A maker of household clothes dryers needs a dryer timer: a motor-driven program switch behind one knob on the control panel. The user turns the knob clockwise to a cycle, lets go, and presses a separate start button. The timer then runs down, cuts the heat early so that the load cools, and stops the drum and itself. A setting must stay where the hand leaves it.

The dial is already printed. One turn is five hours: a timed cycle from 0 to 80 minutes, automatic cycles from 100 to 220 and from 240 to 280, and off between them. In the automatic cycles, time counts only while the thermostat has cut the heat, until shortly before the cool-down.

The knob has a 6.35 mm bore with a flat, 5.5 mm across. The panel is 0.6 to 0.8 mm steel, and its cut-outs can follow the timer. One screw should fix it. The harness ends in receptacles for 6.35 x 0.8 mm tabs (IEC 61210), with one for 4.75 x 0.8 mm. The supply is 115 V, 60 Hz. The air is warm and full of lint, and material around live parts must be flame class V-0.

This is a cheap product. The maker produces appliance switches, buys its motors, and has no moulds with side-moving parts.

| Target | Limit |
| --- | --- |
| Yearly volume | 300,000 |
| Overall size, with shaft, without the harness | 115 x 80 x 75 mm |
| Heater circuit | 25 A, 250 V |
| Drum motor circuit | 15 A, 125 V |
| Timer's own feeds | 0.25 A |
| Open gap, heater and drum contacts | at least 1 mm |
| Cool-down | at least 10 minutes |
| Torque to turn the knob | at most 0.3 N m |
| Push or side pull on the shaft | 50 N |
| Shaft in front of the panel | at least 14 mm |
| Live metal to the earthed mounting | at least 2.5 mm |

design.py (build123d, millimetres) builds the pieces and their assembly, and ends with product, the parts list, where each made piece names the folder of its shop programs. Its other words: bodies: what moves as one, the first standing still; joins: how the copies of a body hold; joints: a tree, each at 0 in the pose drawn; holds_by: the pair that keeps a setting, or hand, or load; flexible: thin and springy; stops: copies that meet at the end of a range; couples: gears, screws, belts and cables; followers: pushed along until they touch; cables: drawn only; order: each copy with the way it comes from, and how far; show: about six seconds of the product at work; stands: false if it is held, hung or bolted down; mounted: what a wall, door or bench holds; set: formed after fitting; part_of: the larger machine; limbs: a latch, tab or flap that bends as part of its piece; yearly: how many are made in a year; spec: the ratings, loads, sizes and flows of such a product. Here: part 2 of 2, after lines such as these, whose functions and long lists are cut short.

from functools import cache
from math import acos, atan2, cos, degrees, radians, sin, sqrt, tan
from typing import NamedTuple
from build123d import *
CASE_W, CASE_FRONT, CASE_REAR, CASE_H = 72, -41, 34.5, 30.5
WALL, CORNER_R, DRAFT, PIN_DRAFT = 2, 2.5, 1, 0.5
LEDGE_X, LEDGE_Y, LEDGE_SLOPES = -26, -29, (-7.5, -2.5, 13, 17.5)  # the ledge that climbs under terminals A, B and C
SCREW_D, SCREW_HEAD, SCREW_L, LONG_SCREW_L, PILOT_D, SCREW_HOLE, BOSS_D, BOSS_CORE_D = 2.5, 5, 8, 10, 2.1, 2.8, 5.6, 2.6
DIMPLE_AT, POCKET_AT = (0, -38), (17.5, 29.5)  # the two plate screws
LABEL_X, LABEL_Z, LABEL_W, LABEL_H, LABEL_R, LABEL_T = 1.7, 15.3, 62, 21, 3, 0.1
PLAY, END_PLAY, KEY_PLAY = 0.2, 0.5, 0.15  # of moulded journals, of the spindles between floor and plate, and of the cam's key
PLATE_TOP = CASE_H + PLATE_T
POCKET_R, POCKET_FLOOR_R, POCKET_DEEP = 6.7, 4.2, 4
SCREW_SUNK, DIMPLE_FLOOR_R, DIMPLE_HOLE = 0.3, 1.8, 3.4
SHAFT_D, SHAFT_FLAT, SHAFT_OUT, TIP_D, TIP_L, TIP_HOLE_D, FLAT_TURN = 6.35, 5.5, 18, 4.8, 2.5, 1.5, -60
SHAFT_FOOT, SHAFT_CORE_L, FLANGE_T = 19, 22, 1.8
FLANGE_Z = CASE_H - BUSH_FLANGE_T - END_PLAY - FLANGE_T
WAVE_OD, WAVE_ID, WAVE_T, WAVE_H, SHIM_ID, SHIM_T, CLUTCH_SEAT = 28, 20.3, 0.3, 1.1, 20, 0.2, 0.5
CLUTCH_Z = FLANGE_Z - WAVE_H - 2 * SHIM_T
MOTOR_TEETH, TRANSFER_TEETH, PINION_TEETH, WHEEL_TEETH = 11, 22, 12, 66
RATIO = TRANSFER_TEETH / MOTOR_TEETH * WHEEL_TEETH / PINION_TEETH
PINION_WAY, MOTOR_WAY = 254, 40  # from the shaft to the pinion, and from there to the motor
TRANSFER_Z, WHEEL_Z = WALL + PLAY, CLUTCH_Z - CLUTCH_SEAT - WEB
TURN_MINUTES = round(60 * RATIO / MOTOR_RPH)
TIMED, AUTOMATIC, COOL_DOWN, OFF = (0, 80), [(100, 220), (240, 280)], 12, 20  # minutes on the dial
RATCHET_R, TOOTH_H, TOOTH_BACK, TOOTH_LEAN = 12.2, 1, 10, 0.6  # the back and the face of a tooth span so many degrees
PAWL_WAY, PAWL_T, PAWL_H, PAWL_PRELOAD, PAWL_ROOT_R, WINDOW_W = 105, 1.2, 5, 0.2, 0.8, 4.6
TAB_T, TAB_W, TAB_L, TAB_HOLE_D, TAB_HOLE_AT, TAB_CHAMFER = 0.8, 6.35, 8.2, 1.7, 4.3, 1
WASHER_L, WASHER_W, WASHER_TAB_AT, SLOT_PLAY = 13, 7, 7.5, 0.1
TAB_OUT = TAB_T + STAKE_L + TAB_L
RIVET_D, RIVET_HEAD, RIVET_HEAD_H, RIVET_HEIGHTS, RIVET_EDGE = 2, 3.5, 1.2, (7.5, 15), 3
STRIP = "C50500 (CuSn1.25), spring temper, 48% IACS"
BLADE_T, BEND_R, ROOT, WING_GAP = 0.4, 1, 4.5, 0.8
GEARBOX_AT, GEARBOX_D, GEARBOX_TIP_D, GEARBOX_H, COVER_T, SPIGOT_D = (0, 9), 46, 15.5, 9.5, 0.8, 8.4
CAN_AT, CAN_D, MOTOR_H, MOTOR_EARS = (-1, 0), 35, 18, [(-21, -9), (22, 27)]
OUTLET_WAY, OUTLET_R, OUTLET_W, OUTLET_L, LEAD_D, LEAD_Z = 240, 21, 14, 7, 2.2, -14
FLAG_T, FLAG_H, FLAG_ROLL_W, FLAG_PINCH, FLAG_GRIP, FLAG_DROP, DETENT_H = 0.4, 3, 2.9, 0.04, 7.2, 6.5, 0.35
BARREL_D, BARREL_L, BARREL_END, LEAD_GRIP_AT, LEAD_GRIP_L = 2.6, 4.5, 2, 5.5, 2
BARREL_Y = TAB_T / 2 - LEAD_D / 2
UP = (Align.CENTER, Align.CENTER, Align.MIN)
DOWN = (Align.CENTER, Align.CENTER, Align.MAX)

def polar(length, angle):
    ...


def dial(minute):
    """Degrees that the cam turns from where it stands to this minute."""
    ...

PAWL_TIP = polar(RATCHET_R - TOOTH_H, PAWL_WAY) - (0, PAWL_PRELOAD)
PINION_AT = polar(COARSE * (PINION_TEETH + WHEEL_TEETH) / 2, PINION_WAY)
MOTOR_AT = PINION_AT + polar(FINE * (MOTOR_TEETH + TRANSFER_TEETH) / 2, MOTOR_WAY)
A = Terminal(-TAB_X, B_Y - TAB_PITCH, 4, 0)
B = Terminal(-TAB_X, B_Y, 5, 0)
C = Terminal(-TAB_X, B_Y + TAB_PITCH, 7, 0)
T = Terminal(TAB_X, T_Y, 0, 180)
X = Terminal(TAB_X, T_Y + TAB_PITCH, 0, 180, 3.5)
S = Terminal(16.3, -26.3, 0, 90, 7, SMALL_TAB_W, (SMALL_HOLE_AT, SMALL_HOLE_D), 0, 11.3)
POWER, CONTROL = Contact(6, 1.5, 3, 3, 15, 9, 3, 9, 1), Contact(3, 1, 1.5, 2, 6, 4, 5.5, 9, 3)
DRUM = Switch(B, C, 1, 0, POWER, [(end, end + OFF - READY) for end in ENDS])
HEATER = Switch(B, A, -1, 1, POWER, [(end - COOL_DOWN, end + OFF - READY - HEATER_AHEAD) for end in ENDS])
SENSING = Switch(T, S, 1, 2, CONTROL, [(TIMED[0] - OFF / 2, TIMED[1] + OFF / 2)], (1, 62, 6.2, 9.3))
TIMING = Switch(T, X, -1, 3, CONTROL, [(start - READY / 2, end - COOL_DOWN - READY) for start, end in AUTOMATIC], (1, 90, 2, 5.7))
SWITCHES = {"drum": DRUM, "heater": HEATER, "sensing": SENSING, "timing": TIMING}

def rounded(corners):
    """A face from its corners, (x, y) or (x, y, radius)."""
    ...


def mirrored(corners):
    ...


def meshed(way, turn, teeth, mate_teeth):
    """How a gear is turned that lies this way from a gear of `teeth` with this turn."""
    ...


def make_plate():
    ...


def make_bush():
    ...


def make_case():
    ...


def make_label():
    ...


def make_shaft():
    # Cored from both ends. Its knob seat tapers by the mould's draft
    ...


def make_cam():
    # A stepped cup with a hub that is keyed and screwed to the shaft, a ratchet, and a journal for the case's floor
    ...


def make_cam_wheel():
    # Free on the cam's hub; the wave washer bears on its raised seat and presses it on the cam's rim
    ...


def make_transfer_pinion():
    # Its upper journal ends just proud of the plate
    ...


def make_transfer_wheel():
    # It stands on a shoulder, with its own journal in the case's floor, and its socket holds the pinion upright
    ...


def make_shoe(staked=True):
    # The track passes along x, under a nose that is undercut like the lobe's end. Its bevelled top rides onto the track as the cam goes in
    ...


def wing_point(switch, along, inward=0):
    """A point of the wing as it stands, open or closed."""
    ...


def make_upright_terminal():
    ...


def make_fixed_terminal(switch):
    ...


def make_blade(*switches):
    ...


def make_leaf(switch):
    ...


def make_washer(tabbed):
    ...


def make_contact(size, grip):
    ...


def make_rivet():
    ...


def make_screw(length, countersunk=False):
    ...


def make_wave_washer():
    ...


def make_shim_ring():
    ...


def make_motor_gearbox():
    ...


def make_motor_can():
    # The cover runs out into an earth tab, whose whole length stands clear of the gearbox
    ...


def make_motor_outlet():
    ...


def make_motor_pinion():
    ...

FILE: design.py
def make_receptacle():
    # Flag receptacle for a 6.35 x 0.8 tab, whose tip is at the origin; the lead leaves along x. Its crimp is drawn plain
    inner, back, jaw = TAB_W / 2 + SLOT_PLAY, TAB_T / 2, FLAG_PINCH - TAB_T / 2
    outer, crest = inner + FLAG_T, back + FLAG_T - FLAG_H
    roll = [(outer, back + FLAG_T, FLAG_T), (outer, crest, 1.4), (outer - FLAG_ROLL_W, crest, 1.4), (outer - FLAG_ROLL_W, jaw), (inner - FLAG_ROLL_W + 2 * FLAG_T, jaw),
            (inner - FLAG_ROLL_W + 2 * FLAG_T, crest + FLAG_T, 1), (inner, crest + FLAG_T, 1), (inner, back)]
    channel = [(outer, back + FLAG_T, FLAG_T), (outer, -back), (inner, -back), (inner, back)]
    barrel = Plane((0, BARREL_Y, -FLAG_DROP), (0, 1, 0), (1, 0, 0))
    with BuildPart() as flag:
        extrude(rounded(roll + mirrored(roll)), FLAG_GRIP)
        extrude(rounded(channel + mirrored(channel)), -FLAG_DROP)
        Box(2 * (inner - FLAG_T), FLAG_H, FLAG_DROP - BARREL_D / 2, align=DOWN, mode=Mode.SUBTRACT)
        with Locations(Location((0, back, TAB_HOLE_AT), (90, 0, 0))):
            Cone(TAB_HOLE_D / 2, 0.2, DETENT_H, align=UP)  # snaps into the tab's hole
        with Locations((-outer, back, -FLAG_DROP)):
            Box(outer + LEAD_GRIP_AT + LEAD_GRIP_L, FLAG_T, 2 * back, align=(Align.MIN, Align.MIN, Align.CENTER))
        with BuildSketch(barrel.offset(BARREL_END)):
            Circle(BARREL_D / 2)
        extrude(amount=-BARREL_L)
        with BuildSketch(barrel.offset(LEAD_GRIP_AT)):
            Circle(LEAD_D / 2 + FLAG_T)
            Circle(LEAD_D / 2, mode=Mode.SUBTRACT)
        extrude(amount=LEAD_GRIP_L)
    return flag.part


# Places

HOME = Pos(0, 0, TAB_OUT + FLAG_DROP + LEAD_D / 2 + FLAG_T)  # the case's back above the floor
PINION_TURN = PINION_WAY - 180


def at_terminal(terminal, up=0, inward=0):
    return HOME * terminal.plane.location * Pos(0, up, inward)

def at_washer(terminal):
    return HOME * Plane((terminal.x, terminal.y, terminal.seat), (0, -1, 0), (0, 0, -1)).location


def at_receptacle(terminal):
    return HOME * Location((terminal.x, terminal.y - WASHER_TAB_AT, terminal.seat - TAB_OUT), terminal.facing)


def at_moving(switch):
    inward = 1 if switch.arm else -1
    face = wing_point(switch, switch.contact.reach, inward * BLADE_T / 2)
    return HOME * Plane(face + (0, 0, switch.height), z_dir=polar(-inward, switch.way + switch.side * switch.stands)).location


def at_shoe(switch):
    return HOME * Location(wing_point(switch, 0, BLADE_T / 2) + (0, 0, switch.studs), switch.way + switch.side * switch.stands - 90)


def at_mating(switch):
    face, outward = (-TAB_T / 2, 1) if switch.arm else (BLADE_T / 2, -1)
    return HOME * Plane(switch.mate(inward=face) + (0, 0, switch.height), z_dir=polar(outward, switch.way)).location


def point(x, y, z=0):
    return [x, y, z + HOME.position.Z]


def lead(terminal, port, *bends):
    """A motor lead from the outlet to the barrel of its receptacle; bends are (x, y, heading)."""
    start = Vector(CAN_AT) + polar(OUTLET_R, OUTLET_WAY) + polar(port * LEAD_D, OUTLET_WAY + 90)
    barrel = [(at_receptacle(terminal) * Pos(x, BARREL_Y, -FLAG_DROP)).position for x in (LEAD_GRIP_AT + LEAD_GRIP_L, BARREL_END)]
    through = [(point(start.X, start.Y, LEAD_Z), OUTLET_WAY)] + [(point(x, y, LEAD_Z), way) for x, y, way in bends]
    through += [(list(at), terminal.facing + 180) for at in barrel]
    return {"d": LEAD_D, "finish": "black plastic", "through": [["frame", at, list(polar(1, way))] for at, way in through]}


if __name__ == "__main__":
    upright, washer, tab_washer, rivet = make_upright_terminal(), make_washer(False), make_washer(True), make_rivet()
    pan_screw, shim_ring, receptacle, shoe = make_screw(SCREW_L), make_shim_ring(), make_receptacle(), make_shoe()
    power_contact, control_moving, control_fixed = make_contact(POWER, BLADE_T), make_contact(CONTROL, BLADE_T), make_contact(CONTROL, TAB_T)
    label_y = CASE_FRONT + (CASE_H - LABEL_Z) * tan(radians(DRAFT))
    assembly = Compound(children=[
        HOME * make_case(),  # Case-1
        HOME * Location((LABEL_X, label_y, LABEL_Z), (90 + DRAFT, 0, 0)) * make_label(),  # Label-1
        HOME * Pos(0, 0, PLATE_TOP) * make_plate(),  # Plate-1
        HOME * Pos(0, 0, CASE_H) * make_bush(),  # Bush-1
        HOME * Pos(*DIMPLE_AT, PLATE_TOP - SCREW_SUNK) * make_screw(LONG_SCREW_L, True),  # Countersunk screw-1
        HOME * Pos(*POCKET_AT, PLATE_TOP - POCKET_DEEP) * pan_screw,  # Screw-1
        HOME * Location((0, 0, SHAFT_FOOT - WALL), (180, 0, 0)) * make_screw(LONG_SCREW_L),  # Shaft screw-1
        *[HOME * Location((*ear, -GEARBOX_H - COVER_T), (180, 0, 0)) * pan_screw for ear in MOTOR_EARS],  # Screw
        HOME * Rot(0, 0, FLAT_TURN) * make_shaft(),  # Shaft-1
        HOME * make_cam(),  # Cam-1
        HOME * Location((0, 0, WHEEL_Z), meshed(PINION_TURN, PINION_TURN, PINION_TEETH, WHEEL_TEETH)) * make_cam_wheel(),  # Cam wheel-1
        HOME * Pos(0, 0, CLUTCH_Z + SHIM_T) * make_wave_washer(),  # Wave washer-1
        *[HOME * Pos(0, 0, z) * shim_ring for z in (CLUTCH_Z, FLANGE_Z - SHIM_T)],  # Shim ring
        HOME * Location(PINION_AT, PINION_TURN) * make_transfer_pinion(),  # Transfer pinion-1
        HOME * Location(PINION_AT + (0, 0, TRANSFER_Z), PINION_TURN) * make_transfer_wheel(),  # Transfer wheel-1
        *[at_terminal(terminal) * upright for terminal in (A, B, C)],  # Power terminal
        at_terminal(T) * upright,  # Terminal T-1
        at_terminal(X) * make_fixed_terminal(TIMING),  # Terminal X-1
        at_terminal(S) * make_fixed_terminal(SENSING),  # Terminal S-1
        at_terminal(B, inward=TAB_T) * make_blade(DRUM, HEATER),  # Power blade-1
        *[at_shoe(switch) * shoe for switch in (DRUM, HEATER)],  # Follower shoe
        at_terminal(T, inward=TAB_T) * make_blade(SENSING, TIMING),  # Control blade-1
        at_terminal(C, inward=TAB_T) * make_leaf(DRUM),  # Drum leaf-1
        at_terminal(A, inward=TAB_T) * make_leaf(HEATER),  # Heater leaf-1
        *[at_terminal(terminal, up, TAB_T + BLADE_T) * rivet for terminal in (A, B, C, T) for up in RIVET_HEIGHTS],  # Rivet
        *[at(switch) * power_contact for switch in (DRUM, HEATER) for at in (at_moving, at_mating)],  # Power contact
        *[at_moving(switch) * control_moving for switch in (SENSING, TIMING)],  # Moving control contact
        *[at_mating(switch) * control_fixed for switch in (SENSING, TIMING)],  # Fixed control contact
        at_washer(A) * washer,  # Staking washer-1
        *[at_washer(terminal) * tab_washer for terminal in (B, C)],  # Tinned tab washer
        *[at_washer(terminal) * tab_washer for terminal in (T, X)],  # Brass tab washer
        HOME * make_motor_gearbox(),  # Motor gearbox-1
        HOME * make_motor_can(),  # Motor can-1
        HOME * make_motor_outlet(),  # Motor outlet-1
        HOME * Location(MOTOR_AT, meshed(MOTOR_WAY, PINION_TURN, TRANSFER_TEETH, MOTOR_TEETH)) * make_motor_pinion(),  # Motor pinion-1
        *[at_receptacle(terminal) * receptacle for terminal in (C, T)],  # Receptacle
    ])

MOTOR = "synchronous timer gear motor 115 V 60 Hz 3 W, impedance protected, 2.2 turns an hour, one-way, with V-0 nylon pinion, earth tab and leads"
ABOVE, BELOW = [0, 0, 1], [0, 0, -1]
TERMINALS = {"A": "Power terminal-1", "B": "Power terminal-2", "C": "Power terminal-3", "T": "Terminal T-1", "X": "Terminal X-1", "S": "Terminal S-1"}
WASHERS = {"A": "Staking washer-1", "B": "Tinned tab washer-1", "C": "Tinned tab washer-2", "T": "Brass tab washer-1", "X": "Brass tab washer-2"}
# Each switch: its blade and that one's contact, then the mating leaf or terminal and that one's contact
POWER_COPIES = {"drum": ("Power blade-1", "Power contact-1", "Drum leaf-1", "Power contact-2"),
                "heater": ("Power blade-1", "Power contact-3", "Heater leaf-1", "Power contact-4")}
CONTROL_COPIES = {"sensing": ("Control blade-1", "Moving control contact-1", "Terminal S-1", "Fixed control contact-1"),
                  "timing": ("Control blade-1", "Moving control contact-2", "Terminal X-1", "Fixed control contact-2")}
COPIES = POWER_COPIES | CONTROL_COPIES
SHOES = {"drum": "Follower shoe-1", "heater": "Follower shoe-2"}


def put(copies, way=None, travel=40):
    return {"put": copies if isinstance(copies, list) else [copies], **({"from": list(way), "travel": travel} if way else {})}


def made(folder, material, finish, **more):
    return {"folder": folder, "material": material, "finish": finish, **more}


def limb(name, switch, spring, carried, root, box, turns):
    """An arm of a blade or leaf; outward counts as positive."""
    return {"name": name, "of": spring, "box": box, "at": point(root.X, root.Y, switch.height), "axis": [0, 0, switch.side], "range": turns, "with": carried}

def wing_limb(name):
    switch, (blade, contact, _, _) = SWITCHES[name], COPIES[name]
    start, end = sorted((switch.side * (ROOT - 1), switch.side * CASE_W))
    turns = sorted(swing - switch.stands for swing in (0, 1.05 * switch.swing))
    return limb(name, switch, blade, [contact, SHOES[name]] if name in SHOES else [contact], switch.root, [[start, 0, -1], [end, CASE_H, CASE_W]], turns)


def leaf_limb(name):
    switch, (_, _, leaf, contact) = SWITCHES[name], COPIES[name]
    return limb(f"{name} leaf", switch, leaf, [contact], switch.leaf_root, [[-CASE_W, 0, BEND_R], [CASE_W, CASE_H, CASE_W]], [0, 1.1 * switch.leaf_swing])


def pawl_limb():
    root, y = LEDGE_X + 2 * WALL, PAWL_TIP.Y
    return {"name": "pawl", "of": "Case-1", "box": [[root, y - PLAY, WALL - PLAY], [PAWL_TIP.X + PLAY, y + PAWL_T + PLAY, WALL + PAWL_H + PLAY]],
            "at": point(root, y + PAWL_T / 2, WALL + PAWL_H / 2), "axis": ABOVE, "range": [0, degrees(1.1 * (TOOTH_H + PAWL_PRELOAD) / (PAWL_TIP.X - root))]}


def riveted(letter, terminal, spring, contacts, outward, first, shoes=()):
    """Contacts and shoes go into a blade or leaf, that is riveted to its terminal, and the terminal goes into the case."""
    inward = polar(1, terminal.facing)
    steps = [put(spring), *[put(contact, polar(outward, SWITCHES[name].way), 5) for name, contact in contacts.items()],
             *[put(SHOES[name], polar(-1, SWITCHES[name].way + SWITCHES[name].side * SWITCHES[name].stands), 5) for name in shoes],
             put(TERMINALS[letter], -inward, 5), put([f"Rivet-{first}", f"Rivet-{first + 1}"], inward, 5)]
    return [{"group": letter, "steps": steps}, put(f"@{letter}", ABOVE)]


product = {
    "name": "Clothes dryer timer",
    "yearly": 300000,
    "pieces": {
        "Case": made("case", "PBT-GF30 V0", "#262422 plastic"),
        "Label": made("label", "PET", "white plastic"),
        "Plate": made("plate", "steel DC01", "zinc steel"),
        "Bush": made("bush", "cold-heading steel C10C", "zinc steel"),
        "Shaft": made("shaft", "PA6-GF30 V0", "black plastic"),
        "Cam": made("cam", "PA6-GF30 V0", "#e8dfc4 plastic"),
        "Cam wheel": made("cam_wheel", "PBT-GF30 V0", "white plastic"),
        "Transfer pinion": made("transfer_pinion", "PA6 V0", "white plastic"),
        "Transfer wheel": made("transfer_wheel", "PBT-GF30 V0", "white plastic"),
        "Follower shoe": made("follower_shoe", "PBT-GF30 V0", "white plastic", set=True),
        "Power terminal": made("power_terminal", "brass C260", "tin", set=True),
        **{f"Terminal {n}": made(f"terminal_{n.lower()}", "brass C260", "brass", set=True) for n in "TXS"},
        **{name: made(name.lower().replace(" ", "_"), "phosphor bronze", "phosphor bronze", grade=STRIP, flexible=True)
           for name in ("Power blade", "Control blade", "Drum leaf", "Heater leaf")},
        "Staking washer": made("staking_washer", "brass C260", "tin"),
        "Tinned tab washer": made("tinned_tab_washer", "brass C260", "tin"),
        "Brass tab washer": made("brass_tab_washer", "brass C260", "brass"),
        "Power contact": {"bought": "silver contact rivet 6 x 1.5, shank 3 x 3, 25 A", "material": "copper", "finish": "silver", "set": True},
        **{f"{end} control contact": {"bought": "silver contact rivet 3 x 1, shank 1.5 x 2, 6 A", "material": "copper", "finish": "silver", "set": True}
           for end in ("Moving", "Fixed")},
        "Rivet": {"bought": "RIVET 2x1.2", "material": "copper", "finish": "copper"},
        "Screw": {"bought": "TAPPING 2.5x8"},
        "Shaft screw": {"bought": "TAPPING 2.5x10"},
        "Countersunk screw": {"bought": "countersunk cross-recess screw for plastics 2.5 x 10", "material": "steel", "finish": "zinc steel",
                              "threads": [{"male": True, "d": SCREW_D, "pitch": -1.1, "from": [0, 0, (SCREW_D - SCREW_HEAD) / 2], "to": [0, 0, -LONG_SCREW_L]}]},
        "Wave washer": {"bought": "wave spring washer 20 x 28 x 0.3, for 20 mm shaft, 40 N", "material": "spring steel", "finish": "bright steel", "flexible": True},
        "Shim ring": {"bought": "shim ring 20 x 28 x 0.2, steel, DIN 988", "material": "steel strip, cold rolled", "finish": "steel"},
        "Motor gearbox": {"bought": MOTOR, "material": "PBT-GF30 V0", "finish": "black plastic", "grams": 14},
        "Motor can": {"bought": MOTOR, "material": "zinc steel", "finish": "zinc steel", "grams": 42},
        "Motor outlet": {"bought": MOTOR, "material": "PA6 V0", "finish": "black plastic", "grams": 1},
        "Motor pinion": {"bought": MOTOR, "material": "PA6 V0", "finish": "white plastic", "grams": 0.2},
        "Receptacle": {"bought": "flag quick-connect receptacle 6.35 x 0.8, crimped on its lead", "material": "brass C260", "finish": "tin", "flexible": True},
    },
    "bodies": {"frame": [], "output": ["Motor pinion-1"], "transfer": ["Transfer pinion-1", "Transfer wheel-1"], "wheel": ["Cam wheel-1", "Shim ring-1"],
               "cam": ["Shaft-1", "Cam-1", "Shaft screw-1", "Wave washer-1", "Shim ring-2"]},
    "joins": [["Label-1", "Case-1", "glue"], ["Bush-1", "Plate-1", "press"], ["Terminal S-1", "Case-1", "stake"],
              *[[TERMINALS[n], washer, "stake"] for n, washer in WASHERS.items()],
              *[[copies[n + 1], copies[n], "stake"] for copies in COPIES.values() for n in (0, 2)],
              *[[shoe, "Power blade-1", "stake"] for shoe in SHOES.values()],
              # A receptacle grips its tab with two sprung rolls as well as the dimple that snaps in
              ["Receptacle-1", WASHERS["C"], "snap"], ["Receptacle-2", WASHERS["T"], "snap"]],
    "joints": [{"name": "motor", "type": "hinge", "on": "frame", "moves": "output", "at": point(MOTOR_AT.X, MOTOR_AT.Y), "axis": BELOW},
               {"name": "transfer", "type": "hinge", "on": "frame", "moves": "transfer", "at": point(PINION_AT.X, PINION_AT.Y), "axis": BELOW},
               {"name": "wheel", "type": "hinge", "on": "frame", "moves": "wheel", "at": point(0, 0, WHEEL_Z), "axis": BELOW},
               {"name": "dial", "type": "hinge", "on": "wheel", "moves": "cam", "at": point(0, 0, WHEEL_Z), "axis": BELOW,
                "holds_by": ["Wave washer-1", "Shim ring-1"]}],
    "couples": [{"follows": "transfer", "drive": "motor", "ratio": -MOTOR_TEETH / TRANSFER_TEETH, "between": ["Transfer wheel-1", "Motor pinion-1"]},
                {"follows": "wheel", "drive": "transfer", "ratio": -PINION_TEETH / WHEEL_TEETH, "between": ["Cam wheel-1", "Transfer pinion-1"]}],
    "limbs": [*map(wing_limb, SWITCHES), *map(leaf_limb, POWER_COPIES), pawl_limb()],
    "followers": [*[{"joint": name, "between": [SHOES.get(name, name), "Cam-1"], "toward": -1} for name in (*SWITCHES, "pawl")],
                  *[{"joint": f"{name} leaf", "between": [mating, moving], "toward": -1} for name, (_, moving, _, mating) in POWER_COPIES.items()]],
    "stops": [*[{"joint": name, "at": -SWITCHES[name].stands, "between": [moving, fixed]} for name, (_, moving, _, fixed) in CONTROL_COPIES.items()],
              *[{"joint": f"{name} leaf", "at": 0, "between": [f"{name} leaf", "Case-1"]} for name in POWER_COPIES]],
    "cables": [lead(T, 1, (-7.5, -31, 330), (3, -31.5, 15), (13, -25.5, 45), (19.5, -15, 70)), lead(C, -1, (-17, -19.5, 120), (-20.5, -4, 90), (-16, 12, 60))],
    # The case stays open side up until the plate is on. The camshaft goes in turned to off: the control followers then stand clear,
    # and the shoes, which stand 0.4 inside their valleys when free, ride up on their bevels
    "order": [put("Case-1"), put("Transfer wheel-1", ABOVE),
              *[step for name, (_, _, terminal, contact) in CONTROL_COPIES.items() for step in (
                  {"group": name, "steps": [put(terminal), put(contact, polar(1, SWITCHES[name].way), 5)]}, put(f"@{name}", ABOVE))],
              *riveted("A", A, "Heater leaf-1", {"heater": "Power contact-4"}, -1, 1),
              *riveted("C", C, "Drum leaf-1", {"drum": "Power contact-2"}, -1, 5),
              *riveted("B", B, "Power blade-1", {name: copies[1] for name, copies in POWER_COPIES.items()}, 1, 3, SHOES),
              *riveted("T", T, "Control blade-1", {name: copies[1] for name, copies in CONTROL_COPIES.items()}, -1, 7),
              put(list(WASHERS.values()), BELOW, 20),
              put("Transfer pinion-1", ABOVE),
              {"group": "camshaft", "steps": [put("Shaft-1"), *[put(copy, BELOW) for copy in (
                  "Shim ring-2", "Wave washer-1", "Shim ring-1", "Cam wheel-1", "Cam-1", "Shaft screw-1")]]},
              put("@camshaft", ABOVE),
              {"group": "cover", "steps": [put("Plate-1"), put("Bush-1", BELOW)]}, put("@cover", ABOVE), put(["Countersunk screw-1", "Screw-1"], ABOVE),
              put(["Motor gearbox-1", "Motor can-1", "Motor outlet-1", "Motor pinion-1"], BELOW), put(["Screw-2", "Screw-3"], BELOW),
              put(["Receptacle-1", "Receptacle-2"], BELOW), put("Label-1", [0, -1, 0], 15)],
    "show": [{"move": {"dial": dial(TURN_MINUTES + AUTOMATIC[0][0])}, "seconds": 2},
             {"move": {"motor": RATIO * (dial(AUTOMATIC[0][1] + 1) - dial(AUTOMATIC[0][0]))}, "seconds": 4, "steady": True}],
    "stands": False, "mounted": ["Plate-1"], "part_of": "clothes dryer",
    # The watts are the motor's; B to A switches 25 A at 250 V, B to C 15 A at 125 V, and T to X or S 0.25 A
    "spec": {"volts": 115, "watts": 3, "size": [72, 102, 68],
             "loads": [{"on": "Shaft-1", "newtons": 50, "way": BELOW},
                       {"on": "Shaft-1", "newtons": 50, "way": [1, 0, 0], "at": point(0, 0, PLATE_TOP + SHAFT_OUT - TIP_L)}],
             "work": [{"drive": "motor", "by": "motor", "out": "wheel", "travel": 360 / RATIO, "newtons": 100, "rated": 30}]},
}
